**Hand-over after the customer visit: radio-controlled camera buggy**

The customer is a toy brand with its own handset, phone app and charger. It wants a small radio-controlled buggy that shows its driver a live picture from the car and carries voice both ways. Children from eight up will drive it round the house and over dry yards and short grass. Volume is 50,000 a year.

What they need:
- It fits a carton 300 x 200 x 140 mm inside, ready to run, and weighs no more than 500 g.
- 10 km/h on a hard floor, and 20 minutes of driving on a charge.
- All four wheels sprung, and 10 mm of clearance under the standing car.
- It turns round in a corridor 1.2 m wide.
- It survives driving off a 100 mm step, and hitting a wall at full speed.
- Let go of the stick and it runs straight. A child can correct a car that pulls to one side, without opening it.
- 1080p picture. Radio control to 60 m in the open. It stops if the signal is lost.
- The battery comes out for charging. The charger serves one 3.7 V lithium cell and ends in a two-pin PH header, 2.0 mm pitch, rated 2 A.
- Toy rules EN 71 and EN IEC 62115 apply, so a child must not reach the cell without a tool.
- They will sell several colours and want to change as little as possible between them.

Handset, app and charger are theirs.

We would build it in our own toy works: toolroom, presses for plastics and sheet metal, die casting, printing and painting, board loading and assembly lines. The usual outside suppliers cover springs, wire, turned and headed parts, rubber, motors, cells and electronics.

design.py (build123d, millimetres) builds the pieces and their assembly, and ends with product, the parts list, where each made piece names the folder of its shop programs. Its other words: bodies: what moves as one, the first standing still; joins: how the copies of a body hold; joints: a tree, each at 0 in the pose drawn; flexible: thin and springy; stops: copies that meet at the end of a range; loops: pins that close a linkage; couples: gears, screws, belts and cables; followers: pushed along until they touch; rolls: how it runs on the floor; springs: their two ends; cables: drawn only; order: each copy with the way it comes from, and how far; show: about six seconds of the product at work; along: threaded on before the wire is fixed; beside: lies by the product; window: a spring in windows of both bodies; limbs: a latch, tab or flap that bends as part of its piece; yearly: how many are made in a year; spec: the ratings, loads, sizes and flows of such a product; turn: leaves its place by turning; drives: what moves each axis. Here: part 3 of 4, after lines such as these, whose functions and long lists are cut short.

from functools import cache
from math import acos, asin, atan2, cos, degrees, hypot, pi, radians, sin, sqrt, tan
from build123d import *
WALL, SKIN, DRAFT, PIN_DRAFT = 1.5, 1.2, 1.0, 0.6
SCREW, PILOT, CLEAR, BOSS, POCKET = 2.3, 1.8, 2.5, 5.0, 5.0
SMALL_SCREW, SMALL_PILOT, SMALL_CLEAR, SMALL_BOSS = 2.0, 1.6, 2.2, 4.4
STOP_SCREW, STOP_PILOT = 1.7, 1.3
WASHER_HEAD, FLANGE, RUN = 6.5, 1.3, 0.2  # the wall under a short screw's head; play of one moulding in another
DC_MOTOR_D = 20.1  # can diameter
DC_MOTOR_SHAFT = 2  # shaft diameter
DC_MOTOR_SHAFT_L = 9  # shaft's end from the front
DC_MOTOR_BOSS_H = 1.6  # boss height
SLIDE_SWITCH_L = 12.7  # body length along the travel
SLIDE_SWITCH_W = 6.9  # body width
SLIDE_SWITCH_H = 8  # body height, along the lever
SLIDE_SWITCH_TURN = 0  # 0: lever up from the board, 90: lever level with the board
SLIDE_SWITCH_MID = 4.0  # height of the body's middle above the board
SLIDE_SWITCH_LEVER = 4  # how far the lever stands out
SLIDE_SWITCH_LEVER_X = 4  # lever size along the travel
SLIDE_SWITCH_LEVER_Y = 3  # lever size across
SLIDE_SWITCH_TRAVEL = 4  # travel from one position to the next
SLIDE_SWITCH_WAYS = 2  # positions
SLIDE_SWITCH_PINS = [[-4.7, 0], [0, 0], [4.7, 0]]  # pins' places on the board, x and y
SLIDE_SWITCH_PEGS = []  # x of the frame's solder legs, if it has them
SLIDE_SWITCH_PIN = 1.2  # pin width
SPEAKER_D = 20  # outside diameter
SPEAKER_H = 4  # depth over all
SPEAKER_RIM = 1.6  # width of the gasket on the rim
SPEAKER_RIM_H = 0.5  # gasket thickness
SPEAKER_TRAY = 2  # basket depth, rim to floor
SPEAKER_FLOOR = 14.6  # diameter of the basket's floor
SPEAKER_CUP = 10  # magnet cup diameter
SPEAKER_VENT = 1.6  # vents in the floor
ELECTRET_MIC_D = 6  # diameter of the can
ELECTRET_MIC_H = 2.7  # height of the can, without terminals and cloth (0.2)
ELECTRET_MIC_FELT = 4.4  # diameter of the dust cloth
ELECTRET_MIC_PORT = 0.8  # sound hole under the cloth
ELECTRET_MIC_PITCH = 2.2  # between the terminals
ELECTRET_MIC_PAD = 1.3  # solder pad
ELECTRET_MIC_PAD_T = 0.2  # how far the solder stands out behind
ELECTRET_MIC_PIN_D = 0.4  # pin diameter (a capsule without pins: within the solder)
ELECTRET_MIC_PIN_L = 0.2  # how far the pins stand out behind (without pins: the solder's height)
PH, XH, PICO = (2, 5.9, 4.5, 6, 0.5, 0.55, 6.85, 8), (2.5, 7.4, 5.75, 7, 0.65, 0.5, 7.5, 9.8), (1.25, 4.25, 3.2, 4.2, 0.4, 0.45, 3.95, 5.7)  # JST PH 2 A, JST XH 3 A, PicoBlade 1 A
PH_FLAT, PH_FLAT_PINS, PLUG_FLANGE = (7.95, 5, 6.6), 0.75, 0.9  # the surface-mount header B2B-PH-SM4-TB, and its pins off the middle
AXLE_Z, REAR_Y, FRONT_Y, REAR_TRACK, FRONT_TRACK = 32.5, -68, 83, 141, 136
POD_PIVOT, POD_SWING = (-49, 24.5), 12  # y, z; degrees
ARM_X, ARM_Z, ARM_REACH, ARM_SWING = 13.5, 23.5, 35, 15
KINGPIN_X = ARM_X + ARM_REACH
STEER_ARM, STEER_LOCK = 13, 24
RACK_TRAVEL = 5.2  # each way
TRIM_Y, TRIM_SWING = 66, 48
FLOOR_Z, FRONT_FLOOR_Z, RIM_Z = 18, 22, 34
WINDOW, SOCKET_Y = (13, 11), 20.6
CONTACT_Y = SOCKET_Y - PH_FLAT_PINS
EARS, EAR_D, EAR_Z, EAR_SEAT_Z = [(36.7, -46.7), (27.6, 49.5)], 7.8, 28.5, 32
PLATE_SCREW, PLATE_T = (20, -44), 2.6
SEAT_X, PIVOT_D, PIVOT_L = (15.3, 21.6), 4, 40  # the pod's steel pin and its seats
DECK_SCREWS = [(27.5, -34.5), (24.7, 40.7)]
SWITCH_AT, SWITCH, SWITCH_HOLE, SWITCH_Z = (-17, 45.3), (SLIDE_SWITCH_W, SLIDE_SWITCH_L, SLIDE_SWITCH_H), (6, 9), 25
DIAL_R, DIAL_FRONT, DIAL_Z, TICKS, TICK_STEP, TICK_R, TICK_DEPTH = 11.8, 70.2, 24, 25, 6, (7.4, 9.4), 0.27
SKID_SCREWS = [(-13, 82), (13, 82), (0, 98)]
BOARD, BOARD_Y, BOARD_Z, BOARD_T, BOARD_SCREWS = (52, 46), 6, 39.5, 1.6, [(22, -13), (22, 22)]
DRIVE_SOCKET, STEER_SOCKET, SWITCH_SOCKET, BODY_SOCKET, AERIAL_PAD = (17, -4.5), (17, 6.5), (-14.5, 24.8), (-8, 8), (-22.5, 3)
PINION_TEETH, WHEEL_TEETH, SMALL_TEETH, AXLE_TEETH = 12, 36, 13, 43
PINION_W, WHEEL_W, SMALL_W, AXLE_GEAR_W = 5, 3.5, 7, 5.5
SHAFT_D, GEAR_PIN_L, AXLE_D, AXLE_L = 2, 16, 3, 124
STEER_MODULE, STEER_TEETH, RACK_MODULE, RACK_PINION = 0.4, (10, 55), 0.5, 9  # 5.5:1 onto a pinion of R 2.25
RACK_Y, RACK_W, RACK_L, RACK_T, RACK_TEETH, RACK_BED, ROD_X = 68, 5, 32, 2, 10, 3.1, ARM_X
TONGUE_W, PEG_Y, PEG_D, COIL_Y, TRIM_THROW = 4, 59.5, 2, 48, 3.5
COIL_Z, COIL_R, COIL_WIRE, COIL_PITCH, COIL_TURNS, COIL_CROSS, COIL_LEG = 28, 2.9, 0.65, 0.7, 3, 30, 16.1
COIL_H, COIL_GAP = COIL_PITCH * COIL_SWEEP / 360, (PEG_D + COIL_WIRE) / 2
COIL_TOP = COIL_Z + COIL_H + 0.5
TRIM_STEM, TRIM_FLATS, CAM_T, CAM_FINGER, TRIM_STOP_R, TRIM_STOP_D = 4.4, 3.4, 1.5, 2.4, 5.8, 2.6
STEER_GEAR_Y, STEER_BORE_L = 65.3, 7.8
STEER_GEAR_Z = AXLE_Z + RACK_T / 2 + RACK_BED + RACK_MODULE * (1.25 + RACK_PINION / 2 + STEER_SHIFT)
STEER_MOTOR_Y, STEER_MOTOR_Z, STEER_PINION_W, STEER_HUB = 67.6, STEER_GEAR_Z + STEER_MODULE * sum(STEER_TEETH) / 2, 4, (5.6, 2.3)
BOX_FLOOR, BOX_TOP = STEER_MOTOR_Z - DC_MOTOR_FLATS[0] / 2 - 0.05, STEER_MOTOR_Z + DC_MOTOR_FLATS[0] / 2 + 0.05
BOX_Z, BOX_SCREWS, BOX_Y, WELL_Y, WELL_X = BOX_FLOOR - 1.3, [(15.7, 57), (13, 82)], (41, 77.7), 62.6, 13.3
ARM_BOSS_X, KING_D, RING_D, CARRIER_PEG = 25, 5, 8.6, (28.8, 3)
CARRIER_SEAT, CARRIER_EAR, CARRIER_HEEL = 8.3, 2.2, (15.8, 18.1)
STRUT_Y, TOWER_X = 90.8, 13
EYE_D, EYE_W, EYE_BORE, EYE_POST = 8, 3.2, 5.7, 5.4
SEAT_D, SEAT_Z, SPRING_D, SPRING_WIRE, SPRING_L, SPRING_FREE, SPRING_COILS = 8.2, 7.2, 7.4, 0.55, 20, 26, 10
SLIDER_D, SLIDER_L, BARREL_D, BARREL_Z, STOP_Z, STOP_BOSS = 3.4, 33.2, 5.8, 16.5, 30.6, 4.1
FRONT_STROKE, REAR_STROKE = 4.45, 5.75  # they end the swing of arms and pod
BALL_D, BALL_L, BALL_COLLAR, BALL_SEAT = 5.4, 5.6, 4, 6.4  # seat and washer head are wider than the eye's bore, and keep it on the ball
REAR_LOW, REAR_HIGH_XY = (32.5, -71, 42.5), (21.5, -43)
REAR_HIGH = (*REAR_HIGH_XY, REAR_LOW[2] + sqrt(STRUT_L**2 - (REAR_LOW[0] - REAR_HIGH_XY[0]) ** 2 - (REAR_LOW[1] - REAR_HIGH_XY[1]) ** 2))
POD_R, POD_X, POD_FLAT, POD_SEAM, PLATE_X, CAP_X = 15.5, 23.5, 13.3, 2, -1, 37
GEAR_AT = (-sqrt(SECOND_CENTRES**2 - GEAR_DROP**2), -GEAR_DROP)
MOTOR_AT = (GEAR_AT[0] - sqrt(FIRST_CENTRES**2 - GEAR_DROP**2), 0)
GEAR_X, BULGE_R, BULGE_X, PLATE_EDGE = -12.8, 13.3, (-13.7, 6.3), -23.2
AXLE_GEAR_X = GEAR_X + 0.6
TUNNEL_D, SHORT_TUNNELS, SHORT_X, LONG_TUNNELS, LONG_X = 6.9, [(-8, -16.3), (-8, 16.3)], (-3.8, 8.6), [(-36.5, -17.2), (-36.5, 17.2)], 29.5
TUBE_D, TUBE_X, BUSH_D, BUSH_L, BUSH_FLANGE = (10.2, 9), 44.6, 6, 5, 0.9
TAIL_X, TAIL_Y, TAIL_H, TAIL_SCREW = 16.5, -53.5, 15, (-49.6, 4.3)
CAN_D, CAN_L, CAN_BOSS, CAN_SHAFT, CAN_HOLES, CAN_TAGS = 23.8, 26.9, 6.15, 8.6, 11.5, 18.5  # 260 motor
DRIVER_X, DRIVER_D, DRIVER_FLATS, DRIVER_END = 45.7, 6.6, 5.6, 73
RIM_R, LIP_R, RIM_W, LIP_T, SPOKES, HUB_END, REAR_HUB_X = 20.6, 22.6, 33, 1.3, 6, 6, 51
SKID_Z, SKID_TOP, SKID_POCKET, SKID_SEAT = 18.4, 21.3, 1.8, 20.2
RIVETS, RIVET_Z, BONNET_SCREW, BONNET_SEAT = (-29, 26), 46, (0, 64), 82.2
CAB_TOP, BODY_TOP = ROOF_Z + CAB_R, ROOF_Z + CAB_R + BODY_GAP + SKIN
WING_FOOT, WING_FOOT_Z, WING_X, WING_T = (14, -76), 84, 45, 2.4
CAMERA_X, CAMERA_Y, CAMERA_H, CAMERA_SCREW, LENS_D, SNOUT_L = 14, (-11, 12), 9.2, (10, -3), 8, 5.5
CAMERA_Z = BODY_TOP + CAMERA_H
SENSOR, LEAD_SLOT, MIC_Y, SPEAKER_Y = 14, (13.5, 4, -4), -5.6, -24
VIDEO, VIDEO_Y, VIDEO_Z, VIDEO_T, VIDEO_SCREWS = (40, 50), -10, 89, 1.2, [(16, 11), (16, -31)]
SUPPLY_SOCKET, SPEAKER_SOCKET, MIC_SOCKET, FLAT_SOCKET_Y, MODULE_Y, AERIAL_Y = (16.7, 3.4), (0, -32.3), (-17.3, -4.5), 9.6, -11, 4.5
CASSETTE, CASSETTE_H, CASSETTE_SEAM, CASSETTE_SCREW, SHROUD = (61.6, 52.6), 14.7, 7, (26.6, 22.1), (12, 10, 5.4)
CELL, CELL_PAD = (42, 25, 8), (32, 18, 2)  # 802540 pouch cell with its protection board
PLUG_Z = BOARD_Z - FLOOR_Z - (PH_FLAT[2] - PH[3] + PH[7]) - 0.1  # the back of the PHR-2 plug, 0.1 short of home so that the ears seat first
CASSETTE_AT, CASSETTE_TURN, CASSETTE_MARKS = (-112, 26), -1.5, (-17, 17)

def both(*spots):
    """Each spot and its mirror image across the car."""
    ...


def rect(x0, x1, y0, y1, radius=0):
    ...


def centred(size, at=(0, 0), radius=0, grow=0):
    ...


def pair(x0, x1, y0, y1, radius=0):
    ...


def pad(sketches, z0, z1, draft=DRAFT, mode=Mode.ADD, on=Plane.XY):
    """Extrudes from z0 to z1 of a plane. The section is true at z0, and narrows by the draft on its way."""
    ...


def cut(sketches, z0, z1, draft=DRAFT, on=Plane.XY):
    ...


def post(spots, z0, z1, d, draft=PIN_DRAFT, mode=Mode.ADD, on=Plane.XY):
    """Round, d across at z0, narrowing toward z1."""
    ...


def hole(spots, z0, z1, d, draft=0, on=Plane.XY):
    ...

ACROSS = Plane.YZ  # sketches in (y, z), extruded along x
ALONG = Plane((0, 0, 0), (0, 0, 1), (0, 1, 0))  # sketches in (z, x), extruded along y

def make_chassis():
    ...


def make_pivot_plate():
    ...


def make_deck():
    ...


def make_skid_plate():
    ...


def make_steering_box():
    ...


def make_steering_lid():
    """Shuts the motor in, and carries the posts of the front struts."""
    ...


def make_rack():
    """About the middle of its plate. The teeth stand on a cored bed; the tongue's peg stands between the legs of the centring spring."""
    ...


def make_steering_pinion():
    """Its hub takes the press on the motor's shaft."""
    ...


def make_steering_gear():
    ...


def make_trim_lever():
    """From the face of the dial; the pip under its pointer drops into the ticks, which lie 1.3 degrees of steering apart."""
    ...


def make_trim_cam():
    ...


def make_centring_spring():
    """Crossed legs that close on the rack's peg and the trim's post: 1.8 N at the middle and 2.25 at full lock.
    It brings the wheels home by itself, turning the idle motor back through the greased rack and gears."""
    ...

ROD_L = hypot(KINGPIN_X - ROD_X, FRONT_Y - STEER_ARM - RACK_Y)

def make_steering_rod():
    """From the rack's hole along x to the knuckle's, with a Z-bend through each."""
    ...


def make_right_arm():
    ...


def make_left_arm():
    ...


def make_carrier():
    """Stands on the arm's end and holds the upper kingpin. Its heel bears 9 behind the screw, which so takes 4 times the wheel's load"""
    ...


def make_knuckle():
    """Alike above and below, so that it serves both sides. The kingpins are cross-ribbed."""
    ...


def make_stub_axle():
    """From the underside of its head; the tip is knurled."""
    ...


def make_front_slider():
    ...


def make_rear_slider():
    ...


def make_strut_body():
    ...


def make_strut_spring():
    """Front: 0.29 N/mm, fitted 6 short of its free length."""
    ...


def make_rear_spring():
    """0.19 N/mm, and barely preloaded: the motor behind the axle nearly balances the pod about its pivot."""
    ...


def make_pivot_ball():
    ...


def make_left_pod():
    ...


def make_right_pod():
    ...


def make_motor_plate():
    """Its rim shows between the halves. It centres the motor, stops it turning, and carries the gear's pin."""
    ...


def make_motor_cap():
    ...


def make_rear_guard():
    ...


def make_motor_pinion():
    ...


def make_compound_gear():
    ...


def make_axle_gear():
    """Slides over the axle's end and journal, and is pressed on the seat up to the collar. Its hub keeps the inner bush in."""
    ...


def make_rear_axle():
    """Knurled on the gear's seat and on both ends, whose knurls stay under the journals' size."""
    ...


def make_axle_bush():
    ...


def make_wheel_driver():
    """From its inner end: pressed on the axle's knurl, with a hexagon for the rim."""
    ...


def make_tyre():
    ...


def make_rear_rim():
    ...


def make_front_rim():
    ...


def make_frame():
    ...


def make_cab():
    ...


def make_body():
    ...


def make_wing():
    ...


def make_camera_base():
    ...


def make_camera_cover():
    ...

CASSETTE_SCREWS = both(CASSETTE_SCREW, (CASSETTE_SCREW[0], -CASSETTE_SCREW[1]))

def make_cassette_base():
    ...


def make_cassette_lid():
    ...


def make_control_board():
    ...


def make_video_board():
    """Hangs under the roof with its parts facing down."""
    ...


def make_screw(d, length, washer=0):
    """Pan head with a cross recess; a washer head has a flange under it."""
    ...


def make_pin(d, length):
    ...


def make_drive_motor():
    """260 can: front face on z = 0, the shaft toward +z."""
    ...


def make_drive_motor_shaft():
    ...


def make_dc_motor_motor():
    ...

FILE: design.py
def make_dc_motor_shaft():
    with BuildPart() as shaft:
        with Locations((0, 0, -DC_MOTOR_BOSS_H - 0.9)):
            Cylinder(DC_MOTOR_SHAFT / 2, DC_MOTOR_SHAFT_L + DC_MOTOR_BOSS_H + 0.9, align=(Align.CENTER, Align.CENTER, Align.MIN))
        chamfer(shaft.edges().group_by(Axis.Z)[-1], 0.2)
    return shaft.part


def make_slide_switch_body():
    run = SLIDE_SWITCH_TRAVEL * (SLIDE_SWITCH_WAYS - 1)
    with BuildPart() as body:
        with Locations(Location((0, 0, SLIDE_SWITCH_MID), (SLIDE_SWITCH_TURN, 0, 0))):
            Box(SLIDE_SWITCH_L - 0.4, SLIDE_SWITCH_W - 0.4, SLIDE_SWITCH_H)  # base
            with Locations((0, 0, 0.4)):
                Box(SLIDE_SWITCH_L, SLIDE_SWITCH_W, SLIDE_SWITCH_H - 0.8)  # steel frame folded round it
            with Locations((0, 0, SLIDE_SWITCH_H / 2)):
                Box(SLIDE_SWITCH_LEVER_X + run + 0.2, SLIDE_SWITCH_LEVER_Y + 0.2, 2, mode=Mode.SUBTRACT)
        with Locations(*[(x, y, -1.2) for x, y in SLIDE_SWITCH_PINS]):
            Box(SLIDE_SWITCH_PIN, 0.4, 4)
        for x in SLIDE_SWITCH_PEGS:
            with Locations((x, 0, -1)):
                Box(0.3, 1.1, 4)
    return body.part


def make_slide_switch_lever():
    with BuildPart() as lever:
        with Locations(Location((-SLIDE_SWITCH_TRAVEL * (SLIDE_SWITCH_WAYS - 1) / 2, 0, SLIDE_SWITCH_MID), (SLIDE_SWITCH_TURN, 0, 0))):
            with Locations((0, 0, SLIDE_SWITCH_H / 2 - 0.95)):
                Box(SLIDE_SWITCH_LEVER_X, SLIDE_SWITCH_LEVER_Y, SLIDE_SWITCH_LEVER + 0.95, align=(Align.CENTER, Align.CENTER, Align.MIN))
    return lever.part


def make_speaker_basket():
    a, b, g = SPEAKER_D / 2 - SPEAKER_RIM - 0.8, SPEAKER_FLOOR / 2, -SPEAKER_RIM_H
    with BuildPart() as basket:
        with BuildSketch(Plane.XZ):  # 0.5 mm sheet, pressed to a tray with a flat rim
            with BuildLine():
                Polyline((0, -SPEAKER_TRAY), (b, -SPEAKER_TRAY), (a, g), (SPEAKER_D / 2, g), (SPEAKER_D / 2, g - 0.5), (a + 0.5, g - 0.5), (b + 0.4, -SPEAKER_TRAY - 0.5), (0, -SPEAKER_TRAY - 0.5), close=True)
            make_face()
        revolve(axis=Axis.Z)
        with PolarLocations((SPEAKER_CUP + SPEAKER_FLOOR) / 4, 6):
            Cylinder(SPEAKER_VENT / 2, 100, mode=Mode.SUBTRACT)
        with Locations((0, 0, -SPEAKER_H)):
            Cylinder(SPEAKER_CUP / 2, SPEAKER_H - SPEAKER_TRAY, align=(Align.CENTER, Align.CENTER, Align.MIN))  # the magnet in its cup
        fillet(basket.edges().group_by(Axis.Z)[0], 0.5)
    return basket.part


def make_speaker_cone():
    a, g, c = SPEAKER_D / 2 - SPEAKER_RIM, -SPEAKER_RIM_H, SPEAKER_CUP * 0.36
    roll, low = 0.07 * SPEAKER_D, -SPEAKER_TRAY + 0.6
    with BuildPart() as cone:
        with BuildSketch(Plane.XZ):  # rim, roll, cone and dome: one curve drawn twice, 0.25 mm apart
            with BuildLine():
                for up in (0, 0.25):
                    Line((a - 0.02, g + up), (a - 0.8, g + up))
                    ThreePointArc((a - 0.8, g + up), (a - 0.8 - roll / 2, g + up + 0.1 * roll), (a - 0.8 - roll, g + up))
                    Line((a - 0.8 - roll, g + up), (c, low + up))
                    ThreePointArc((c, low + up), (c / 2, low + up + 0.19 * c), (0, low + up + 0.25 * c))
                Line((a - 0.02, g), (a - 0.02, g + 0.25))
                Line((0, low + 0.25 * c), (0, low + 0.25 * c + 0.25))
            make_face()
        revolve(axis=Axis.Z)
    return cone.part


def make_speaker_gasket():
    with BuildPart() as gasket:
        Cylinder(SPEAKER_D / 2, SPEAKER_RIM_H, align=(Align.CENTER, Align.CENTER, Align.MAX))
        Cylinder(SPEAKER_D / 2 - SPEAKER_RIM, SPEAKER_RIM_H, align=(Align.CENTER, Align.CENTER, Align.MAX), mode=Mode.SUBTRACT)
    return gasket.part


def make_speaker_terminals():
    wide = (SPEAKER_FLOOR - SPEAKER_CUP) / 2 - 0.6
    with BuildPart() as terminals:
        with Locations((0, -(SPEAKER_FLOOR + SPEAKER_CUP) / 4, -SPEAKER_TRAY - 0.5)):
            Box(SPEAKER_CUP * 0.38, wide, 0.6, align=(Align.CENTER, Align.CENTER, Align.MAX))
        with Locations((-SPEAKER_CUP * 0.1, -(SPEAKER_FLOOR + SPEAKER_CUP) / 4, -SPEAKER_TRAY - 1.1), (SPEAKER_CUP * 0.1, -(SPEAKER_FLOOR + SPEAKER_CUP) / 4, -SPEAKER_TRAY - 1.1)):
            Cylinder(min(wide, SPEAKER_CUP * 0.2) * 0.4, 0.2, align=(Align.CENTER, Align.CENTER, Align.MAX))  # solder
    return terminals.part


def make_electret_mic_can():
    with BuildPart() as can:
        Cylinder(ELECTRET_MIC_D / 2, ELECTRET_MIC_H, align=(Align.CENTER, Align.CENTER, Align.MIN))
        fillet(can.edges().group_by(Axis.Z)[-1], 0.25)
        fillet(can.edges().group_by(Axis.Z)[0], 0.15)  # the edge is rolled over the board
        Cylinder(ELECTRET_MIC_D / 2 - 0.6, 0.2, align=(Align.CENTER, Align.CENTER, Align.MIN), mode=Mode.SUBTRACT)
        with Locations((0, 0, 0.2)):
            Cylinder(ELECTRET_MIC_D / 2 - 0.2, ELECTRET_MIC_H - 0.4, align=(Align.CENTER, Align.CENTER, Align.MIN), mode=Mode.SUBTRACT)
        with Locations((0, 0, ELECTRET_MIC_H)):
            Cylinder(ELECTRET_MIC_PORT / 2, 1, mode=Mode.SUBTRACT)
    return can.part


def make_electret_mic_cloth():
    with BuildPart() as cloth:
        with Locations((0, 0, ELECTRET_MIC_H)):
            Cylinder(ELECTRET_MIC_FELT / 2, 0.2, align=(Align.CENTER, Align.CENTER, Align.MIN))
    return cloth.part


def make_electret_mic_board():
    with BuildPart() as board:
        with Locations((0, 0, 0.2)):
            Cylinder(ELECTRET_MIC_D / 2 - 0.2, 0.4, align=(Align.CENTER, Align.CENTER, Align.MIN))
    return board.part


def make_electret_mic_terminals():
    with BuildPart() as terminals:
        with Locations((-ELECTRET_MIC_PITCH / 2, 0, 0.2), (ELECTRET_MIC_PITCH / 2, 0, 0.2)):
            Cylinder(ELECTRET_MIC_PAD / 2, ELECTRET_MIC_PAD_T + 0.2, align=(Align.CENTER, Align.CENTER, Align.MAX))
            Cylinder(ELECTRET_MIC_PIN_D / 2, ELECTRET_MIC_PIN_L + 0.2, align=(Align.CENTER, Align.CENTER, Align.MAX))
        with Locations((ELECTRET_MIC_PITCH / 2, 0, 0.2)):  # the track that joins ground to the can
            Box(ELECTRET_MIC_D / 2 - 0.6 - ELECTRET_MIC_PITCH / 2, ELECTRET_MIC_PAD / 2, 0.05, align=(Align.MIN, Align.CENTER, Align.MAX))
    return terminals.part


def plug_nose(series, grow=0):
    """Body and key of a plug, about its contacts; the key is toward -y."""
    _, width, depth, _, wall, shift = series[:6]
    front = shift - depth / 2
    return [centred((width - 2 * wall - 0.2, depth - 2 * wall - 0.2), (0, shift), grow=grow), rect(-0.4 - grow, 0.4 + grow, front + 0.05 - grow, 0)]


def plug_flange(series, grow=0):
    return centred((series[1] - 0.1, series[2]), (0, series[5]), grow=grow)


def header_room(series, top):
    """Hollows a header from its mouth, cuts the key's slot and stands the pins in it."""
    pitch, _, depth, height, _, shift, length, home = series
    floor = top - height + home - length
    cut([*plug_nose(series, 0.1), rect(-0.5, 0.5, shift - depth, 0)], top, floor, 0)
    post(both((pitch / 2, 0)), floor, top - 1, pitch / 4, 0)


def make_socket(series):
    """Top-entry header on the board's face."""
    with BuildPart() as socket:
        pad(centred(series[1:3], (0, series[5])), 0, series[3], 0)
        header_room(series, series[3])
    return socket.part


def make_battery_socket():
    """PH header for surface mounting, with a tab at each side and its leads toward the front."""
    with BuildPart() as socket:
        pad(centred(PH_FLAT[:2], (0, PH_FLAT_PINS)), 0, PH_FLAT[2], 0)
        header_room(PH, PH_FLAT[2])
        pad(pair(2.6, 4.2, PH_FLAT_PINS - 1.5, PH_FLAT_PINS + 1.5), 0, 0.3, 0)
        pad(pair(0.7, 1.3, 2.5, 5.2), 0, 0.5, 0)
    return socket.part


def make_plug(series):
    """From its back, where the wires leave."""
    pitch, length = series[0], series[6]
    with BuildPart() as plug:
        body, key = plug_nose(series)
        pad(body, 0, length, 0)
        chamfer(plug.edges().group_by(Axis.Z)[-1], 0.3)
        pad(key, 0, length - 0.6, 0)
        pad(plug_flange(series), 0, PLUG_FLANGE, 0)
        cut([centred((0.35 * pitch, 0.35 * pitch), at) for at in both((pitch / 2, 0))], length, PLUG_FLANGE + 0.5, 0)
    return plug.part


def make_cell():
    with BuildPart() as cell:
        pad(rect(-CELL[0] / 2, CELL[0] / 2 - 4, -CELL[1] / 2, CELL[1] / 2), 0, CELL[2], 0)
        fillet(cell.edges().filter_by(Axis.X), 2.2)
        pad(rect(CELL[0] / 2 - 4, CELL[0] / 2, 1 - CELL[1] / 2, CELL[1] / 2 - 1), 2, 5.6, 0)  # protection board
    return cell.part


def make_cell_pad():
    with BuildPart() as foam:
        pad(centred(CELL_PAD, radius=1.5), 0, CELL_PAD[2], 0)
    return foam.part


def make_aerial():
    with BuildPart() as aerial:
        pad(centred((24, 7), radius=0.8), 0, -0.3, 0)
    return aerial.part


def make_camera_module():
    with BuildPart() as module:
        pad(centred((SENSOR, SENSOR)), 0, 1, 0)
        pad(centred((10, 10), radius=1), 1, 6, 0)
        post([(0, 0)], 6, 15.5, LENS_D, 0)
        hole([(0, 0)], 15.5, 14.5, 5.6)
    return module.part


def make_camera_lens():
    with BuildPart() as lens:
        post([(0, 0)], 14.5, 15.9, 5.6, 0)
        fillet(lens.edges().group_by(Axis.Z)[-1], 1.1)
    return lens.part


# ---------------------------------------------------------------- places

UP, DOWN, RIGHT, LEFT, FORWARD, BACK = (0, 0, 1), (0, 0, -1), (1, 0, 0), (-1, 0, 0), (0, 1, 0), (0, -1, 0)
SIDES = (1, -1)  # copy 1 is on the right, copy 2 on the left
POD = Pos(0, REAR_Y, AXLE_Z)


def facing(point, way):
    """Puts a piece's origin at the point, with its z along the way."""
    return Plane(point, z_dir=way).location


def meshed(spin, teeth, other_teeth, bearing):
    """Turn of the gear that lies at that bearing from one whose turn is known."""
    return bearing + 180 + 180 / other_teeth + (bearing - spin) * teeth / other_teeth


def strut_place(low, high, eye):
    way = (Vector(high) - Vector(low)).normalized()
    return Plane(low, x_dir=Vector(eye).cross(way), z_dir=way).location


def flip(side):
    return Rot(0, 0 if side > 0 else 180, 0)


DRIVE_GEAR_SPIN = meshed(0, AXLE_TEETH, SMALL_TEETH, degrees(atan2(GEAR_AT[1], GEAR_AT[0])))
DRIVE_PINION_SPIN = meshed(DRIVE_GEAR_SPIN, WHEEL_TEETH, PINION_TEETH, degrees(atan2(-GEAR_AT[1], MOTOR_AT[0] - GEAR_AT[0])))
STEER_GEAR_SPIN = 180  # a tooth points down, into the rack's middle gap
STEER_PINION_SPIN = meshed(STEER_GEAR_SPIN, *STEER_TEETH[::-1], 0)
DRIVE_MOTOR = POD * Plane((POD_SEAM, *MOTOR_AT), FORWARD, LEFT).location
STEER_MOTOR = Plane((0, STEER_MOTOR_Y, STEER_MOTOR_Z), RIGHT, FORWARD).location
SWITCH_PLACE = Plane((*SWITCH_AT, SWITCH_Z + SWITCH[2]), BACK, DOWN).location
MIC_PLACE = Pos(0, MIC_Y, CAMERA_Z + CAMERA_H - 1.4 - ELECTRET_MIC_H - 0.2)
SPEAKER_PLACE = Pos(0, SPEAKER_Y, CAB_TOP - SKIN - 1) * Rot(0, 0, 180)

STRUT_ENDS = [*[((s * (ARM_X + ARM_BOSS_X), STRUT_Y, ARM_Z), (s * TOWER_X, STRUT_Y, BOX_TOP), FORWARD) for s in SIDES],
              *[((s * REAR_LOW[0], *REAR_LOW[1:]), (s * REAR_HIGH[0], *REAR_HIGH[1:]), (s, 0, 0)) for s in SIDES]]
STRUTS = [strut_place(*ends) for ends in STRUT_ENDS]
BALLS = [(point, eye) for *points, eye in STRUT_ENDS[2:] for point in points]
ROD_TURN = degrees(atan2(FRONT_Y - STEER_ARM - RACK_Y, KINGPIN_X - ROD_X))
RODS = [Pos(s * ROD_X, RACK_Y, AXLE_Z) * Rot(0, 0, 90 - s * (90 - ROD_TURN)) for s in SIDES]
WHEELS = [*[(s * REAR_TRACK / 2, REAR_Y, AXLE_Z) for s in SIDES], *[(s * FRONT_TRACK / 2, FRONT_Y, AXLE_Z) for s in SIDES]]
CAMERA = Pos(0, 0, CAMERA_Z)
VIDEO_PLACE = Pos(0, 0, VIDEO_Z) * Rot(0, 180, 0)
CONTROL_FACE, VIDEO_FACE = Pos(0, 0, BOARD_Z + BOARD_T), VIDEO_PLACE * Pos(0, 0, VIDEO_T)

# Connectors by what they serve: (kind, the header's place)
SERIES = {"Lead": PH, "Power": XH, "Sound": PICO}
CONNECTORS = {
    "body": ("Lead", CONTROL_FACE * Pos(*BODY_SOCKET) * Rot(0, 0, 180)),
    "steering": ("Lead", CONTROL_FACE * Pos(*STEER_SOCKET) * Rot(0, 0, -90)),
    "video": ("Lead", VIDEO_FACE * Pos(*SUPPLY_SOCKET) * Rot(0, 0, 90)),
    "drive": ("Power", CONTROL_FACE * Pos(*DRIVE_SOCKET) * Rot(0, 0, -90)),
    "switch": ("Power", CONTROL_FACE * Pos(*SWITCH_SOCKET)),
    "microphone": ("Sound", VIDEO_FACE * Pos(*MIC_SOCKET) * Rot(0, 0, -90)),
    "speaker": ("Sound", VIDEO_FACE * Pos(*SPEAKER_SOCKET)),
}


def plug_place(use):
    kind, place = CONNECTORS[use]
    return place * Pos(0, 0, SERIES[kind][7]) * Rot(0, 180, 0)


def socket_copies(kind):
    return [place * make_socket(SERIES[kind]) for k, place in CONNECTORS.values() if k == kind]


def plug_copies(kind):
    return [plug_place(use) * make_plug(SERIES[kind]) for use, (k, _) in CONNECTORS.items() if k == kind]


def connector(use, half):
    """The name of the socket's or the plug's copy that serves one use."""
    kind = CONNECTORS[use][0]
    return f"{kind} {half}-{[u for u, (k, _) in CONNECTORS.items() if k == kind].index(use) + 1}"


EAR_SCREWS = [(CASSETTE_AT[0] - 44, CASSETTE_AT[1] + y) for y in (-5, 5)]
CASSETTE_EDGE = (-CASSETTE[1] / 2 + 0.4, CASSETTE_H)
CASSETTE_TILT = degrees(atan2(SHROUD[2], SOCKET_Y - SHROUD[1] / 2 - CASSETTE_EDGE[0]))
CASSETTE_PLACE = Pos(*CASSETTE_AT) * Rot(0, 0, CASSETTE_TURN) * Pos(0, -CASSETTE_EDGE[0]) * Rot(180 - CASSETTE_TILT, 0, 0) * Pos(0, -CASSETTE_EDGE[0], -CASSETTE_EDGE[1])

# Screws by what they hold: (piece, [(under the head, the way the head faces), ...])
FASTENINGS = {
    "pivot plate": ("Screw", [((*p, FLOOR_Z + 1.3), DOWN) for p in both(PLATE_SCREW)]),
    "skid plate": ("Long screw", [((*p, SKID_SEAT), DOWN) for p in SKID_SCREWS]),
    "deck": ("Screw", [((*p, RIM_Z + WALL), UP) for p in both(*DECK_SCREWS)]),
    "ears": ("Long screw", [((*p, EAR_SEAT_Z), DOWN) for p in both(*EARS)]),
    "steering lid": ("Screw", [((*p, BOX_FLOOR + WALL), UP) for p in both(*BOX_SCREWS)]),
    "wing": ("Screw", [((*p, WING_FOOT_Z - 2.6), DOWN) for p in both(WING_FOOT)]),
    "pod": ("Screw", [((POD_SEAM + 2.5, REAR_Y + y, AXLE_Z + z), RIGHT) for y, z in SHORT_TUNNELS]),
    "motor cap": ("Screw", [((POD_X + 2, REAR_Y + y, AXLE_Z + z), RIGHT) for y, z in LONG_TUNNELS]),
    "guard": ("Screw", [((s * (TAIL_X + 2.4), REAR_Y + TAIL_SCREW[0], AXLE_Z + TAIL_SCREW[1]), (s, 0, 0)) for s in SIDES]),
    "cassette ears": ("Screw", [((*p, 0.83 * SCREW), DOWN) for p in EAR_SCREWS]),
    "motor plate": ("Long screw", [((PLATE_X - WALL, REAR_Y + y, AXLE_Z + z), LEFT) for y, z in LONG_TUNNELS[1:]]),
    "camera": ("Long screw", [((*p, CAB_TOP - SKIN), DOWN) for p in both(CAMERA_SCREW)]),
    "carriers": ("Long screw", [((s * (ARM_X + ARM_BOSS_X), FRONT_Y, ARM_Z + CARRIER_SEAT + CARRIER_EAR), UP) for s in SIDES]),
    "bonnet": ("Short screw", [((*BONNET_SCREW, BONNET_SEAT - FLANGE), DOWN)]),
    "front struts": ("Washer screw", [((x, y + EYE_W / 2 + 0.15, z), FORWARD) for *points, _ in STRUT_ENDS[:2] for x, y, z in points]),
    "centring spring": ("Washer screw", [((0, COIL_Y, COIL_TOP), UP)]),
    "rear wheels": ("Washer screw", [((s * (DRIVER_END + FLANGE), REAR_Y, AXLE_Z), (s, 0, 0)) for s in SIDES]),
    "rear struts": ("Ball screw", [(tuple(Vector(point) + Vector(eye) * (BALL_L / 2)), eye) for point, eye in BALLS]),
    "control board": ("Small screw", [((*p, BOARD_Z + BOARD_T), UP) for p in both(*BOARD_SCREWS)]),
    "video board": ("Small screw", [((*p, VIDEO_Z - VIDEO_T), DOWN) for p in both(*VIDEO_SCREWS)]),
    "cassette": ("Small screw", [(tuple((place := CASSETTE_PLACE * Pos(*p, CASSETTE_SEAM + WALL)).position), tuple(Plane(place).z_dir)) for p in CASSETTE_SCREWS]),
    "strut stops": ("Stop screw", [(tuple((place * Pos(0, STOP_BOSS, STOP_Z)).position), tuple(Plane(place).y_dir)) for place in STRUTS]),
    "trim": ("Trim screw", [((0, TRIM_Y, DIAL_Z + WALL + CAM_T), UP)]),
}
SCREW_SIZES = {"Screw": (SCREW, 8), "Long screw": (SCREW, 10), "Short screw": (SCREW, 6), "Small screw": (SMALL_SCREW, 6), "Stop screw": (STOP_SCREW, 8),
               "Washer screw": (SCREW, 6, WASHER_HEAD), "Ball screw": (SCREW, 12, WASHER_HEAD), "Trim screw": (STOP_SCREW, 4, 4.6)}


def screw_copies(piece):
    screw = make_screw(*SCREW_SIZES[piece])
    return [facing(*seat) * screw for kind, seats in FASTENINGS.values() if kind == piece for seat in seats]


def screws(use):
    """The names of the copies that serve one use."""
    piece, seats = FASTENINGS[use]
    uses = list(FASTENINGS)
    first = sum(len(FASTENINGS[u][1]) for u in uses[:uses.index(use)] if FASTENINGS[u][0] == piece)
    return [f"{piece}-{first + k + 1}" for k in range(len(seats))]


if __name__ == "__main__":
    gear_pin, tyre, rear_spring = make_pin(SHAFT_D, GEAR_PIN_L), make_tyre(), make_rear_spring()
    rear_rim, front_rim, bush, driver, stub = make_rear_rim(), make_front_rim(), make_axle_bush(), make_wheel_driver(), make_stub_axle()
    carrier, knuckle, rod, ball = make_carrier(), make_knuckle(), make_steering_rod(), make_pivot_ball()
    strut_body, front_slider, rear_slider, spring = make_strut_body(), make_front_slider(), make_rear_slider(), make_strut_spring()
    assembly = Compound(children=[
        Location() * make_chassis(),  # Chassis-1
        Location() * make_pivot_plate(),  # Pivot plate-1
        Location() * make_deck(),  # Deck-1
        Location() * make_skid_plate(),  # Skid plate-1
        Pos(0, 0, BOARD_Z) * make_control_board(),  # Control board-1
        Pos(0, CONTACT_Y, BOARD_Z) * Rot(0, 180, 0) * make_battery_socket(),  # Battery socket-1
        *socket_copies("Lead"),  # Lead socket
        *plug_copies("Lead"),  # Lead plug
        *socket_copies("Power"),  # Power socket
        *plug_copies("Power"),  # Power plug
        *socket_copies("Sound"),  # Sound socket
        *plug_copies("Sound"),  # Sound plug
        SWITCH_PLACE * make_slide_switch_body(),  # Switch body-1
        SWITCH_PLACE * make_slide_switch_lever(),  # Switch lever-1
        POD * make_left_pod(),  # Left pod-1
        POD * make_right_pod(),  # Right pod-1
        facing((-PIVOT_L / 2, *POD_PIVOT), RIGHT) * make_pin(PIVOT_D, PIVOT_L),  # Pivot pin-1
        POD * make_motor_plate(),  # Motor plate-1
        POD * make_motor_cap(),  # Motor cap-1
        POD * make_rear_guard(),  # Rear guard-1
        DRIVE_MOTOR * make_drive_motor(),  # Drive motor-1
        DRIVE_MOTOR * make_drive_motor_shaft(),  # Drive motor shaft-1
        POD * ACROSS.location * Pos(*MOTOR_AT, POD_SEAM - CAN_SHAFT) * Rot(0, 0, DRIVE_PINION_SPIN) * make_motor_pinion(),  # Motor pinion-1
        POD * ACROSS.location * Pos(*GEAR_AT, GEAR_X) * Rot(0, 0, DRIVE_GEAR_SPIN) * make_compound_gear(),  # Compound gear-1
        POD * ACROSS.location * Pos(*GEAR_AT, GEAR_X - 2.8) * gear_pin,  # Gear pin-1
        POD * ACROSS.location * Pos(0, 0, AXLE_GEAR_X) * make_axle_gear(),  # Axle gear-1
        POD * ACROSS.location * make_rear_axle(),  # Rear axle-1
        *[facing((x, REAR_Y, AXLE_Z), way) * bush for x, way in ((TUBE_X, RIGHT), (-TUBE_X, LEFT), (WALL - POD_X, RIGHT))],  # Axle bush
        *[POD * flip(s) * ACROSS.offset(DRIVER_X).location * driver for s in SIDES],  # Wheel driver
        *[Pos(at) * flip(s) * ACROSS.location * rear_rim for at, s in zip(WHEELS[:2], SIDES)],  # Rear rim
        *[Pos(at) * flip(s) * ACROSS.location * front_rim for at, s in zip(WHEELS[2:], SIDES)],  # Front rim
        *[Pos(at) * ACROSS.location * tyre for at in WHEELS],  # Tyre
        Pos(ARM_X, FRONT_Y, ARM_Z) * make_right_arm(),  # Right arm-1
        Pos(-ARM_X, FRONT_Y, ARM_Z) * make_left_arm(),  # Left arm-1
        *[Pos(s * ARM_X, FRONT_Y, ARM_Z) * Rot(0, 0, 90 - s * 90) * carrier for s in SIDES],  # Carrier
        *[Pos(s * KINGPIN_X, FRONT_Y, AXLE_Z) * flip(s) * knuckle for s in SIDES],  # Knuckle
        *[facing((s * (FRONT_TRACK / 2 + HUB_END + 0.2), FRONT_Y, AXLE_Z), (s, 0, 0)) * stub for s in SIDES],  # Stub axle
        *[place * strut_body for place in STRUTS],  # Strut body
        *[place * front_slider for place in STRUTS[:2]],  # Front slider
        *[place * rear_slider for place in STRUTS[2:]],  # Rear slider
        *[place * Pos(0, 0, SEAT_Z) * spring for place in STRUTS[:2]],  # Strut spring
        *[place * Pos(0, 0, SEAT_Z) * rear_spring for place in STRUTS[2:]],  # Rear spring
        *[facing(*seat) * ball for seat in BALLS],  # Pivot ball
        Location() * make_steering_box(),  # Steering box-1
        Location() * make_steering_lid(),  # Steering lid-1
        STEER_MOTOR * make_dc_motor_motor(),  # Steering motor-1
        STEER_MOTOR * make_dc_motor_shaft(),  # Steering motor shaft-1
        ALONG.location * Pos(STEER_MOTOR_Z, 0, STEER_GEAR_Y + SMALL_W + WHEEL_W - STEER_PINION_W) * Rot(0, 0, STEER_PINION_SPIN) * make_steering_pinion(),  # Steering pinion-1
        ALONG.location * Pos(STEER_GEAR_Z, 0, STEER_GEAR_Y) * Rot(0, 0, STEER_GEAR_SPIN) * make_steering_gear(),  # Steering gear-1
        ALONG.location * Pos(STEER_GEAR_Z, 0, BOX_Y[1] - GEAR_PIN_L) * gear_pin,  # Gear pin-2
        Pos(0, RACK_Y, AXLE_Z) * make_rack(),  # Rack-1
        *[place * rod for place in RODS],  # Steering rod
        Pos(0, COIL_Y, COIL_Z) * make_centring_spring(),  # Centring spring-1
        Pos(0, TRIM_Y, DIAL_Z) * make_trim_lever(),  # Trim lever-1
        Pos(0, TRIM_Y, DIAL_Z + WALL) * make_trim_cam(),  # Trim cam-1
        Location() * make_frame(),  # Frame-1
        Location() * make_cab(),  # Cab-1
        Location() * make_body(),  # Body-1
        Location() * make_wing(),  # Wing-1
        CAMERA * make_camera_base(),  # Camera base-1
        CAMERA * make_camera_cover(),  # Camera cover-1
        CAMERA * ALONG.location * make_camera_module(),  # Camera module-1
        CAMERA * ALONG.location * make_camera_lens(),  # Camera lens-1
        MIC_PLACE * make_electret_mic_can(),  # Microphone can-1
        MIC_PLACE * make_electret_mic_cloth(),  # Microphone cloth-1
        MIC_PLACE * make_electret_mic_board(),  # Microphone board-1
        MIC_PLACE * make_electret_mic_terminals(),  # Microphone terminals-1
        SPEAKER_PLACE * make_speaker_basket(),  # Speaker basket-1
        SPEAKER_PLACE * make_speaker_cone(),  # Speaker cone-1
        SPEAKER_PLACE * make_speaker_gasket(),  # Speaker gasket-1
        SPEAKER_PLACE * make_speaker_terminals(),  # Speaker terminals-1
        VIDEO_PLACE * make_video_board(),  # Video board-1
        Pos(0, AERIAL_Y, CAB_TOP - SKIN) * make_aerial(),  # Aerial-1
        CASSETTE_PLACE * make_cassette_base(),  # Cassette base-1
        CASSETTE_PLACE * make_cassette_lid(),  # Cassette lid-1
        *[CASSETTE_PLACE * Pos(-2, -4, z) * make_cell_pad() for z in (1.3, 1.3 + CELL_PAD[2] + CELL[2])],  # Cell pad
        CASSETTE_PLACE * Pos(0, -4, 1.3 + CELL_PAD[2]) * make_cell(),  # Cell-1
        CASSETTE_PLACE * Pos(0, CONTACT_Y, PLUG_Z) * make_plug(PH),  # Battery plug-1
        *screw_copies("Screw"),  # Screw
        *screw_copies("Long screw"),  # Long screw
        *screw_copies("Short screw"),  # Short screw
        *screw_copies("Small screw"),  # Small screw
        *screw_copies("Stop screw"),  # Stop screw
        *screw_copies("Washer screw"),  # Washer screw
        *screw_copies("Ball screw"),  # Ball screw
        *screw_copies("Trim screw"),  # Trim screw
    ])


# ---------------------------------------------------------------- the product

def made(material, finish, *names, **more):
    return {name: {"folder": name.lower().replace(" ", "_"), "material": material, "finish": finish, **more} for name in names}


def bought(name, material, finish, grams):
    return {"bought": name, "material": material, "finish": finish, "grams": grams}


def screw_entry(d, length, washer=0):
    if not washer:
        return {"bought": f"TAPPING {d:g}x{length}", "finish": "nickel"}
    return {**bought(f"washer-head tapping screw {d:g} x {length}, cross recess", "steel", "nickel", round(0.025 * length + 0.006 * washer**2, 2)),
            "threads": [{"male": True, "d": d, "pitch": -round(0.45 * d, 2), "from": [0, 0, 0], "to": [0, 0, -length]}]}


def put(copies, way=None, travel=40):
    copies = [copies] if isinstance(copies, str) else copies
    return {"put": copies, "from": way, "travel": travel} if way else {"put": copies}


def drive_in(use, *which):
    """One step for each screw of a use."""
    return [put(name, seat[1], 20) for k, (name, seat) in enumerate(zip(screws(use), FASTENINGS[use][1])) if not which or k in which]


def group(name, *steps):
    return {"group": name, "steps": list(steps)}


def spot(place, *point):
    return tuple((place * Pos(*point)).position)


def joint(name, kind, on, moves, at, axis, span=None, **more):
    return {"name": name, "type": kind, "on": on, "moves": moves, "at": at, "axis": axis, **({"range": span} if span else {}), **more}


def lead(d, colour, *way, on_pod=0):
    """A wire through points, the first of which may ride on the pod."""
    points = [Vector(p) for p in way]
    steps = [(b - a).normalized() for a, b in zip(points, points[1:])]
    headings = [(a + b).normalized() for a, b in zip([steps[0], *steps], [*steps, steps[-1]])]
    return {"d": d, "finish": f"{colour} plastic", "through": [["pod" if k < on_pod else "chassis", tuple(p), tuple(h)] for k, (p, h) in enumerate(zip(points, headings))]}


def into(use, pole, toward, reach=4):
    """The quarter turn by which a wire that lies toward (x, y) of a plug enters the contact of that pole."""
    place = plug_place(use)
    contact, out, side = Vector(spot(place, pole * SERIES[CONNECTORS[use][0]][0] / 2, 0, 0)), -Plane(place).z_dir, Vector(*toward).normalized()
    return [tuple(contact + side * reach * a + out * (reach * b + c)) for a, b, c in ((1, 1, 0.5), (0.3, 0.7, 0.5), (0, 0, 0.5), (0, 0, 0))]


def hook(copy, rod, end):
    """Rolls a rod's bend through an eye by a quarter turn: the rod into the rack (end 0), or a knuckle onto the rod (end 1)."""
    at = spot(rod, ROD_L + 2 if end else -2, 0, -0.3)
    return {**put(copy, tuple(Plane(rod).x_dir) if end else UP, 10), "turn": {"at": at, "axis": tuple(-Plane(rod).y_dir), "angle": 90}}


def plug_in(*uses):
    return [put(connector(use, "plug"), tuple(Plane(CONNECTORS[use][1]).z_dir), 12) for use in uses]


def solder_on(*uses):
    return [put(connector(use, "socket"), tuple(Plane(CONNECTORS[use][1]).z_dir), 12) for use in uses]


NAMED_SIDES = list(zip((1, 2), SIDES, ("right", "left")))
STRUT_NAMES = ["front right strut", "front left strut", "rear right strut", "rear left strut"]
SLIDERS, STROKES = [f"{end} slider-{k}" for end in ("Front", "Rear") for k in (1, 2)], [FRONT_STROKE] * 2 + [REAR_STROKE] * 2
SPRINGS = [f"{end} spring-{k}" for end in ("Strut", "Rear") for k in (1, 2)]
STRUT_BASES = ["right arm", "left arm", "pod", "pod"]
CASSETTE_UP = tuple(Plane(CASSETTE_PLACE).z_dir)
CASSETTE_COPIES = ["Cassette base-1", "Cassette lid-1", "Cell-1", "Cell pad-1", "Cell pad-2", "Battery plug-1", *screws("cassette")]
RACK_MM_PER_DEGREE = pi * RACK_MODULE * RACK_PINION / 360
DRIVE_MOTOR_NAME = "small brushed DC motor 260, 3.7 V, 11600 rpm, 3.3 A stalled, knurled shaft"
STEER_MOTOR_NAME = "small brushed DC motor 130, 3.7 V, 13000 rpm, 1.9 A stalled, knurled shaft"
SWITCH_NAME = "slide switch SPDT, 3 A, 12.7 x 6.9, 4 mm travel, lever 4"
MIC_NAME = "electret microphone capsule 6 x 2.7, solder pads, -42 dB"
SPEAKER_NAME = "small loudspeaker 20 x 4, 8 ohm, 0.5 W"
CAMERA_NAME = "camera module OV5640, 1080p, M8 lens, 24-way flat cable"
BOARD_TOP, MOTOR_Y, TAG_X = BOARD_Z + BOARD_T, REAR_Y + MOTOR_AT[0], POD_SEAM + CAN_L + 3
PLUGGED = {"Control": ("switch", "steering", "drive", "body"), "Video": ("microphone", "speaker", "video")}
POLES = ((1, "red"), (-1, "black"))

# The leads
LEADS = [
    lead(1.1, "red", (TAG_X + 0.6, MOTOR_Y, AXLE_Z + CAN_TAGS / 2), (32.5, -88, 42.2), (30, -82, 45.5), (22, -79, 52), (13, -72, 56), (0.7, -57, 55), (0.7, -47, 53.5),
         (3, -36, 53), (9, -20, 54), *into("drive", 1, (-1, -0.6)), on_pod=5),
    lead(1.1, "black", (TAG_X - 0.7, MOTOR_Y, AXLE_Z - CAN_TAGS / 2), (31.2, -93.5, 25.5), (31.2, -91, 31), (31.2, -90.3, 37), (31.2, -87, 41), (28.8, -82.6, 44.8), (21, -80, 51.5), (12, -73, 56),
         (-0.7, -57, 55), (-0.7, -47, 53.5), (1.5, -36, 53), (7, -18, 54), *into("drive", -1, (-1, -0.6)), on_pod=8),
    *[lead(1.1, colour, (s * DC_MOTOR_D * 0.33, BOX_Y[0] - 1, STEER_MOTOR_Z), (s * 6, 35, STEER_MOTOR_Z), (5 + 2 * s, 24, 53), (8 + s, 14 - s, 53.5), *into("steering", s, (-1, 0.6))) for s, colour in POLES],
    *[lead(1.3, "red", (SWITCH_AT[0], SWITCH_AT[1] + pin, SWITCH_Z + SWITCH[2] + 2.5), (SWITCH_AT[0] + s * 0.8, SWITCH_AT[1] + pin - 1.4, 42), (SWITCH_SOCKET[0] + s * 1.3 - 1, 36, 52.5),
           *into("switch", -s, (0, 1))) for s, pin in ((1, 0), (-1, SLIDE_SWITCH_PINS[0][0]))],
    # The body's lead has a plug at each end, and a loop that lets the body be held aside while it is plugged
    *[lead(1, colour, *into("body", -s, (0, 1))[::-1], (-8 - s, 24, 53.6), (-11 - s, 34, 53.6), (-13 - s, 38.4, 59), (-12 - s, 32, 65), (8, 22 + s, 64), (22 + s, -4, 64), (6, -26 - s, 65), (-14 - s, -20, 68),
           *into("video", -s, (0.8, -1))) for s, colour in POLES],
    *[lead(0.7, colour, spot(SPEAKER_PLACE, -s, -6.15, -3.3), (s * 1.1, SPEAKER_Y + 3.5, 93.2), (s * 0.6, -33, 91.6), (s * 0.6, -37.3, 88), *into("speaker", s, (0, -1), 2.5)) for s, colour in POLES],
    *[lead(0.7, colour, spot(MIC_PLACE, -s * ELECTRET_MIC_PITCH / 2, 0, -0.2), (-s * 1.1, -5.1, 106), (-s * 1.1, -5.1, 99), (4 - s, -5 - s, 94 - s * 0.5), (17, MIC_SOCKET[1] - s * 0.6, 92.3),
           (21.4, MIC_SOCKET[1] - s * 0.6, 88.6), (22, MIC_SOCKET[1] - s * 0.6, 83), *into("microphone", s, (1, 0), 2.3)) for s, colour in POLES],
    lead(0.3, "#b8742a", (0, 0, CAMERA_Z - 2), (0, -2.4, CAMERA_Z - 4), (0, -3, 104), (0, -3, 98), (0, 2, 92), (0, 15, 90.6), (0, 17.2, 88.7), (0, 15.5, 86.8), (0, FLAT_SOCKET_Y + 4, 86.8)),  # flat, 12.5 wide
    *[lead(1.1, colour, *[spot(CASSETTE_PLACE, *p) for p in ((CELL[0] / 2, -2 * s, 7), (25 + s * 0.6, 4 - s, 7), (20, 12 + s * 0.6, 7), (6, 12 + s * 0.6, 7), (s, 15.8, 7.6), (s, CONTACT_Y - 0.4, 10.8), (s, CONTACT_Y, PLUG_Z))])
      for s, colour in ((-1, "red"), (1, "black"))],  # plus is the socket's left pin
    lead(1, "white", (*AERIAL_PAD, BOARD_TOP), (*AERIAL_PAD, BOARD_TOP + 31)),  # quarter-wave wire
    lead(0.8, "grey", (6, MODULE_Y - 7, VIDEO_Z - 4), (14, -17, 83), (20.5, -15, 84.5), (21.6, -13, 89), (18.5, -9, 94), (17, -2, 96.5), (14.5, AERIAL_Y, 98.3), (9, AERIAL_Y, CAB_TOP - SKIN - 0.7)),  # coaxial
]

product = {
    "name": "Radio-controlled FPV camera buggy",
    "yearly": 50000,
    "pieces": {
        **made("ABS", "black plastic", "Chassis", "Pivot plate", "Deck", "Left pod", "Right pod", "Motor plate", "Motor cap", "Steering box",
               "Steering lid", "Cab", "Camera base", "Camera cover", "Cassette base", "Cassette lid"),
        **made("ABS", "#3fae49 plastic", "Body"),
        **made("PA6", "black plastic", "Skid plate", "Rear guard", "Frame", "Wing", "Right arm", "Left arm", "Carrier", "Strut body", "Rear rim", "Front rim"),
        **made("PA6", "white plastic", "Compound gear", "Steering gear"),
        **made("acetal (POM)", "white plastic", "Motor pinion", "Steering pinion", "Axle gear", "Axle bush", "Rack", "Trim lever", "Trim cam"),
        **made("acetal (POM)", "#d8d8d8 plastic", "Knuckle"),
        **made("acetal (POM)", "black plastic", "Wheel driver", "Front slider", "Rear slider", "Pivot ball"),
        **made("TPE", "#3a3a3c rubber", "Tyre"),
        **made("cold-heading steel C10C", "nickel", "Stub axle"),
        **made("bolt steel 23MnB4", "nickel", "Rear axle"),
        **made("spring steel", "nickel", "Strut spring", "Rear spring", "Steering rod"),
        **made("spring steel", "nickel", "Centring spring", flexible=True),
        **made("FR4", "green", "Control board", "Video board"),
        **{name: screw_entry(*size) for name, size in SCREW_SIZES.items()},
        "Gear pin": {"bought": f"ISO2338 {SHAFT_D}x{GEAR_PIN_L}"},
        "Pivot pin": {"bought": f"ISO2338 {PIVOT_D}x{PIVOT_L}"},
        "Drive motor": bought(DRIVE_MOTOR_NAME, "steel", "zinc steel", 27),
        "Drive motor shaft": bought(DRIVE_MOTOR_NAME, "steel", "steel", 1),
        "Steering motor": bought(STEER_MOTOR_NAME, "steel", "zinc steel", 16.6),
        "Steering motor shaft": bought(STEER_MOTOR_NAME, "steel", "steel", 0.27),
        "Switch body": bought(SWITCH_NAME, "zinc steel", "#7a1c22 plastic", 1.54),
        "Switch lever": bought(SWITCH_NAME, "pom", "white plastic", 0.3),
        "Battery socket": bought("PH 2.0 header B2B-PH-SM4-TB, 2 pins, top entry, surface mount", "PA66", "#efe8d8 plastic", 0.3),
        "Battery plug": bought("PH 2.0 plug housing PHR-2, 2 crimp contacts", "PA66", "white plastic", 0.2),
        **{f"{kind} {half}": bought(f"{name} connector pair, 2 pins, top entry", "PA66", finish, grams)
           for kind, name, grams in (("Lead", "PH 2.0", 0.2), ("Power", "XH 2.5", 0.3), ("Sound", "PicoBlade 1.25", 0.05)) for half, finish in (("socket", "#efe8d8 plastic"), ("plug", "white plastic"))},
        "Cell": bought("lithium polymer pouch cell 802540, 3.7 V, 600 mAh, 15 C, two leads, protection board with its own thermistor", "foil pouch, lithium polymer", "silver foil", 16),
        "Cell pad": bought("double-sided foam tape 32 x 18 x 2", "foam", "grey", 0.1),
        "Aerial": bought("self-adhesive 2.4 GHz foil aerial 24 x 7, U.FL lead", "copper on polyimide", "black", 0.3),
        "Camera module": bought(CAMERA_NAME, "plastic", "black plastic", 3),
        "Camera lens": bought(CAMERA_NAME, "glass", "clear", 0.1),
        "Microphone can": bought(MIC_NAME, "aluminium", "aluminium", 0.16),
        "Microphone cloth": bought(MIC_NAME, "polyester cloth", "black", 0.001),
        "Microphone board": bought(MIC_NAME, "glass epoxy board", "green", 0.084),
        "Microphone terminals": bought(MIC_NAME, "tinned copper", "tin", 0.004),
        "Speaker basket": bought(SPEAKER_NAME, "zinc steel", "zinc steel", 2.4),
        "Speaker cone": {**bought(SPEAKER_NAME, "paper or polyester film", "black", 0.08), "flexible": True},
        "Speaker gasket": bought(SPEAKER_NAME, "grey board", "grey", 0.04),
        "Speaker terminals": bought(SPEAKER_NAME, "epoxy board with solder pads", "green", 0.01),
    },
    "bodies": {
        "chassis": ["Chassis-1"],
        "pod": ["Left pod-1", "Right pod-1", "Motor plate-1", "Motor cap-1", "Rear guard-1", "Drive motor-1", "Gear pin-1", "Pivot pin-1", "Axle bush-1", "Axle bush-2", "Axle bush-3", "Pivot ball-1", "Pivot ball-3",
                *screws("pod"), *screws("motor cap"), *screws("guard"), *screws("motor plate"), *screws("rear struts")[::2]],
        "rear axle": ["Rear axle-1", "Axle gear-1", "Wheel driver-1", "Wheel driver-2", "Rear rim-1", "Rear rim-2", "Tyre-1", "Tyre-2", *screws("rear wheels")],
        "drive gear": ["Compound gear-1"],
        "drive rotor": ["Drive motor shaft-1", "Motor pinion-1"],
        "rack": ["Rack-1"],
        "steering gear": ["Steering gear-1"],
        "steering rotor": ["Steering motor shaft-1", "Steering pinion-1"],
        **{f"{name} arm": [f"{name.title()} arm-1", f"Carrier-{k}", screws("carriers")[k - 1], screws("front struts")[2 * k - 2]] for k, _, name in NAMED_SIDES},
        **{f"{name} knuckle": [f"Knuckle-{k}", f"Stub axle-{k}"] for k, _, name in NAMED_SIDES},
        **{f"{name} wheel": [f"Front rim-{k}", f"Tyre-{k + 2}"] for k, _, name in NAMED_SIDES},
        **{f"{name} rod": [f"Steering rod-{k}"] for k, _, name in NAMED_SIDES},
        **{name: [f"Strut body-{k + 1}", screws("strut stops")[k]] for k, name in enumerate(STRUT_NAMES)},
        **{f"{name} slider": [SLIDERS[k], SPRINGS[k]] for k, name in enumerate(STRUT_NAMES)},
        "trim": ["Trim lever-1", "Trim cam-1", *screws("trim")],
        "switch": ["Switch lever-1"],
    },
    "joins": [
        # Every press is a knurl in plastic. The knurls stand 0.05 to 0.1 above the plain shafts drawn
        ["Motor pinion-1", "Drive motor shaft-1", "press"], ["Steering pinion-1", "Steering motor shaft-1", "press"], ["Axle gear-1", "Rear axle-1", "press"],
        *[[f"Wheel driver-{k}", "Rear axle-1", "press"] for k in (1, 2)], *[[f"Stub axle-{k}", f"Knuckle-{k}", "press"] for k in (1, 2)],
        *[[f"Tyre-{k + 1}", rim, "snap"] for k, rim in enumerate(("Rear rim-1", "Rear rim-2", "Front rim-1", "Front rim-2"))],
        ["Battery socket-1", "Control board-1", "solder"], *[[connector(use, "socket"), f"{board} board-1", "solder"] for board, uses in PLUGGED.items() for use in uses],
        ["Speaker gasket-1", "Cab-1", "glue"], ["Aerial-1", "Cab-1", "glue"], ["Microphone can-1", "Camera cover-1", "glue"],
        ["Cell pad-1", "Cassette base-1", "glue"], ["Cell-1", "Cell pad-1", "glue"], ["Cell pad-2", "Cell-1", "glue"], ["Cassette lid-1", "Cell pad-2", "glue"],
    ],
    "joints": [
        joint("pod swing", "hinge", "chassis", "pod", (0, *POD_PIVOT), LEFT, [0, POD_SWING], holds_by=["Rear spring-1", "Strut body-3"]),
        joint("rear axle", "hinge", "pod", "rear axle", (0, REAR_Y, AXLE_Z), LEFT),
        joint("drive gear", "hinge", "pod", "drive gear", spot(POD, GEAR_X + SMALL_W, *GEAR_AT), LEFT),
        joint("drive rotor", "hinge", "pod", "drive rotor", spot(DRIVE_MOTOR, 0, 0, 0), LEFT),
        joint("steering", "slide", "chassis", "rack", (0, RACK_Y, AXLE_Z), RIGHT, [-RACK_TRAVEL, RACK_TRAVEL]),
        joint("steering gear", "hinge", "chassis", "steering gear", (0, STEER_GEAR_Y + SMALL_W, STEER_GEAR_Z), BACK),
        joint("steering rotor", "hinge", "chassis", "steering rotor", spot(STEER_MOTOR, 0, 0, 0), BACK),
        *[joint(f"{name} arm", "hinge", "chassis", f"{name} arm", (s * ARM_X, FRONT_Y, AXLE_Z), (0, -s, 0), [0, ARM_SWING], holds_by=[f"Strut spring-{k}", f"Strut body-{k}"]) for k, s, name in NAMED_SIDES],
        *[joint(f"{name} kingpin", "hinge", f"{name} arm", f"{name} knuckle", (s * KINGPIN_X, FRONT_Y, AXLE_Z), UP, [-STEER_LOCK, STEER_LOCK]) for _, s, name in NAMED_SIDES],
        *[joint(f"{name} wheel", "hinge", f"{name} knuckle", f"{name} wheel", WHEELS[k + 1], LEFT) for k, _, name in NAMED_SIDES],
        *[joint(f"{name} rod", "ball", "rack", f"{name} rod", (s * ROD_X, RACK_Y, AXLE_Z), UP, {"tilt": [-16, 16], "lean": [-16, 16], "turn": [-3, 3]}) for _, s, name in NAMED_SIDES],
        *[joint(name, "hinge", "chassis", name, high, eye, [-10, 10]) for name, (_, high, eye) in zip(STRUT_NAMES[:2], STRUT_ENDS)],
        *[joint(name, "ball", "chassis", name, high, eye, [-2, 2]) for name, (_, high, eye) in zip(STRUT_NAMES[2:], STRUT_ENDS[2:])],
        *[joint(f"{name} stroke", "slide", name, f"{name} slider", spot(place, 0, 0, STOP_Z), tuple(Plane(place).z_dir), [0, stroke]) for name, place, stroke in zip(STRUT_NAMES, STRUTS, STROKES)],
        joint("trim", "hinge", "chassis", "trim", (0, TRIM_Y, DIAL_Z), UP, [-TRIM_SWING, TRIM_SWING], holds_by=["Trim lever-1", "Chassis-1"]),
        joint("power switch", "slide", "chassis", "switch", (*SWITCH_AT, SWITCH_Z), BACK, [0, SLIDE_SWITCH_TRAVEL]),
    ],

    "loops": [
        *[{"between": [f"{name} rod", f"{name} knuckle"], "type": "ball", "at": (s * KINGPIN_X, FRONT_Y - STEER_ARM, AXLE_Z), "axis": UP} for _, s, name in NAMED_SIDES],
        *[{"between": [f"{name} slider", base], "at": low, "axis": eye, **({"type": "ball"} if base == "pod" else {})} for name, base, (low, _, eye) in zip(STRUT_NAMES, STRUT_BASES, STRUT_ENDS)],
    ],
    "couples": [
        {"follows": "drive gear", "drive": "rear axle", "ratio": -AXLE_TEETH / SMALL_TEETH, "between": ["Compound gear-1", "Axle gear-1"]},
        {"follows": "drive rotor", "drive": "drive gear", "ratio": -WHEEL_TEETH / PINION_TEETH, "between": ["Motor pinion-1", "Compound gear-1"]},
        {"follows": "steering gear", "drive": "steering", "ratio": 1 / RACK_MM_PER_DEGREE, "between": ["Steering gear-1", "Rack-1"]},
        {"follows": "steering rotor", "drive": "steering gear", "ratio": -STEER_TEETH[1] / STEER_TEETH[0], "between": ["Steering pinion-1", "Steering gear-1"]},
    ],
    "stops": [
        *[{"joint": "steering", "at": at, "between": ["Rack-1", "Chassis-1"]} for at in (-RACK_TRAVEL, RACK_TRAVEL)],
        *[{"joint": "trim", "at": at, "between": ["Trim cam-1", "Chassis-1"]} for at in (-TRIM_SWING, TRIM_SWING)],
        *[{"joint": f"{name} stroke", "at": at, "between": [SLIDERS[k], screws("strut stops")[k]]} for k, name in enumerate(STRUT_NAMES) for at in (0, STROKES[k])],
    ],
    "springs": [
        *[{"copy": SPRINGS[k], "from": [f"{name} slider", spot(place, 0, 0, SEAT_Z)], "to": [name, spot(place, 0, 0, SEAT_Z + SPRING_L)]} for k, (name, place) in enumerate(zip(STRUT_NAMES, STRUTS))],
        {"copy": "Centring spring-1", "from": ["rack", (COIL_GAP, COIL_Y + COIL_LEG, COIL_Z)], "to": ["trim", (-COIL_GAP, COIL_Y + COIL_LEG, COIL_Z + COIL_H)], "window": True},
    ],
    "limbs": [{"name": "trim pointer", "of": "Trim lever-1", "box": [[-2, -11, -2.3], [2, -3.1, 0.4]], "at": [0, TRIM_Y - 3.1, DIAL_Z - 0.7], "axis": RIGHT, "range": [0, 4]}],
    "followers": [{"joint": "trim pointer", "between": ["Trim lever-1", "Chassis-1"], "toward": -1}],
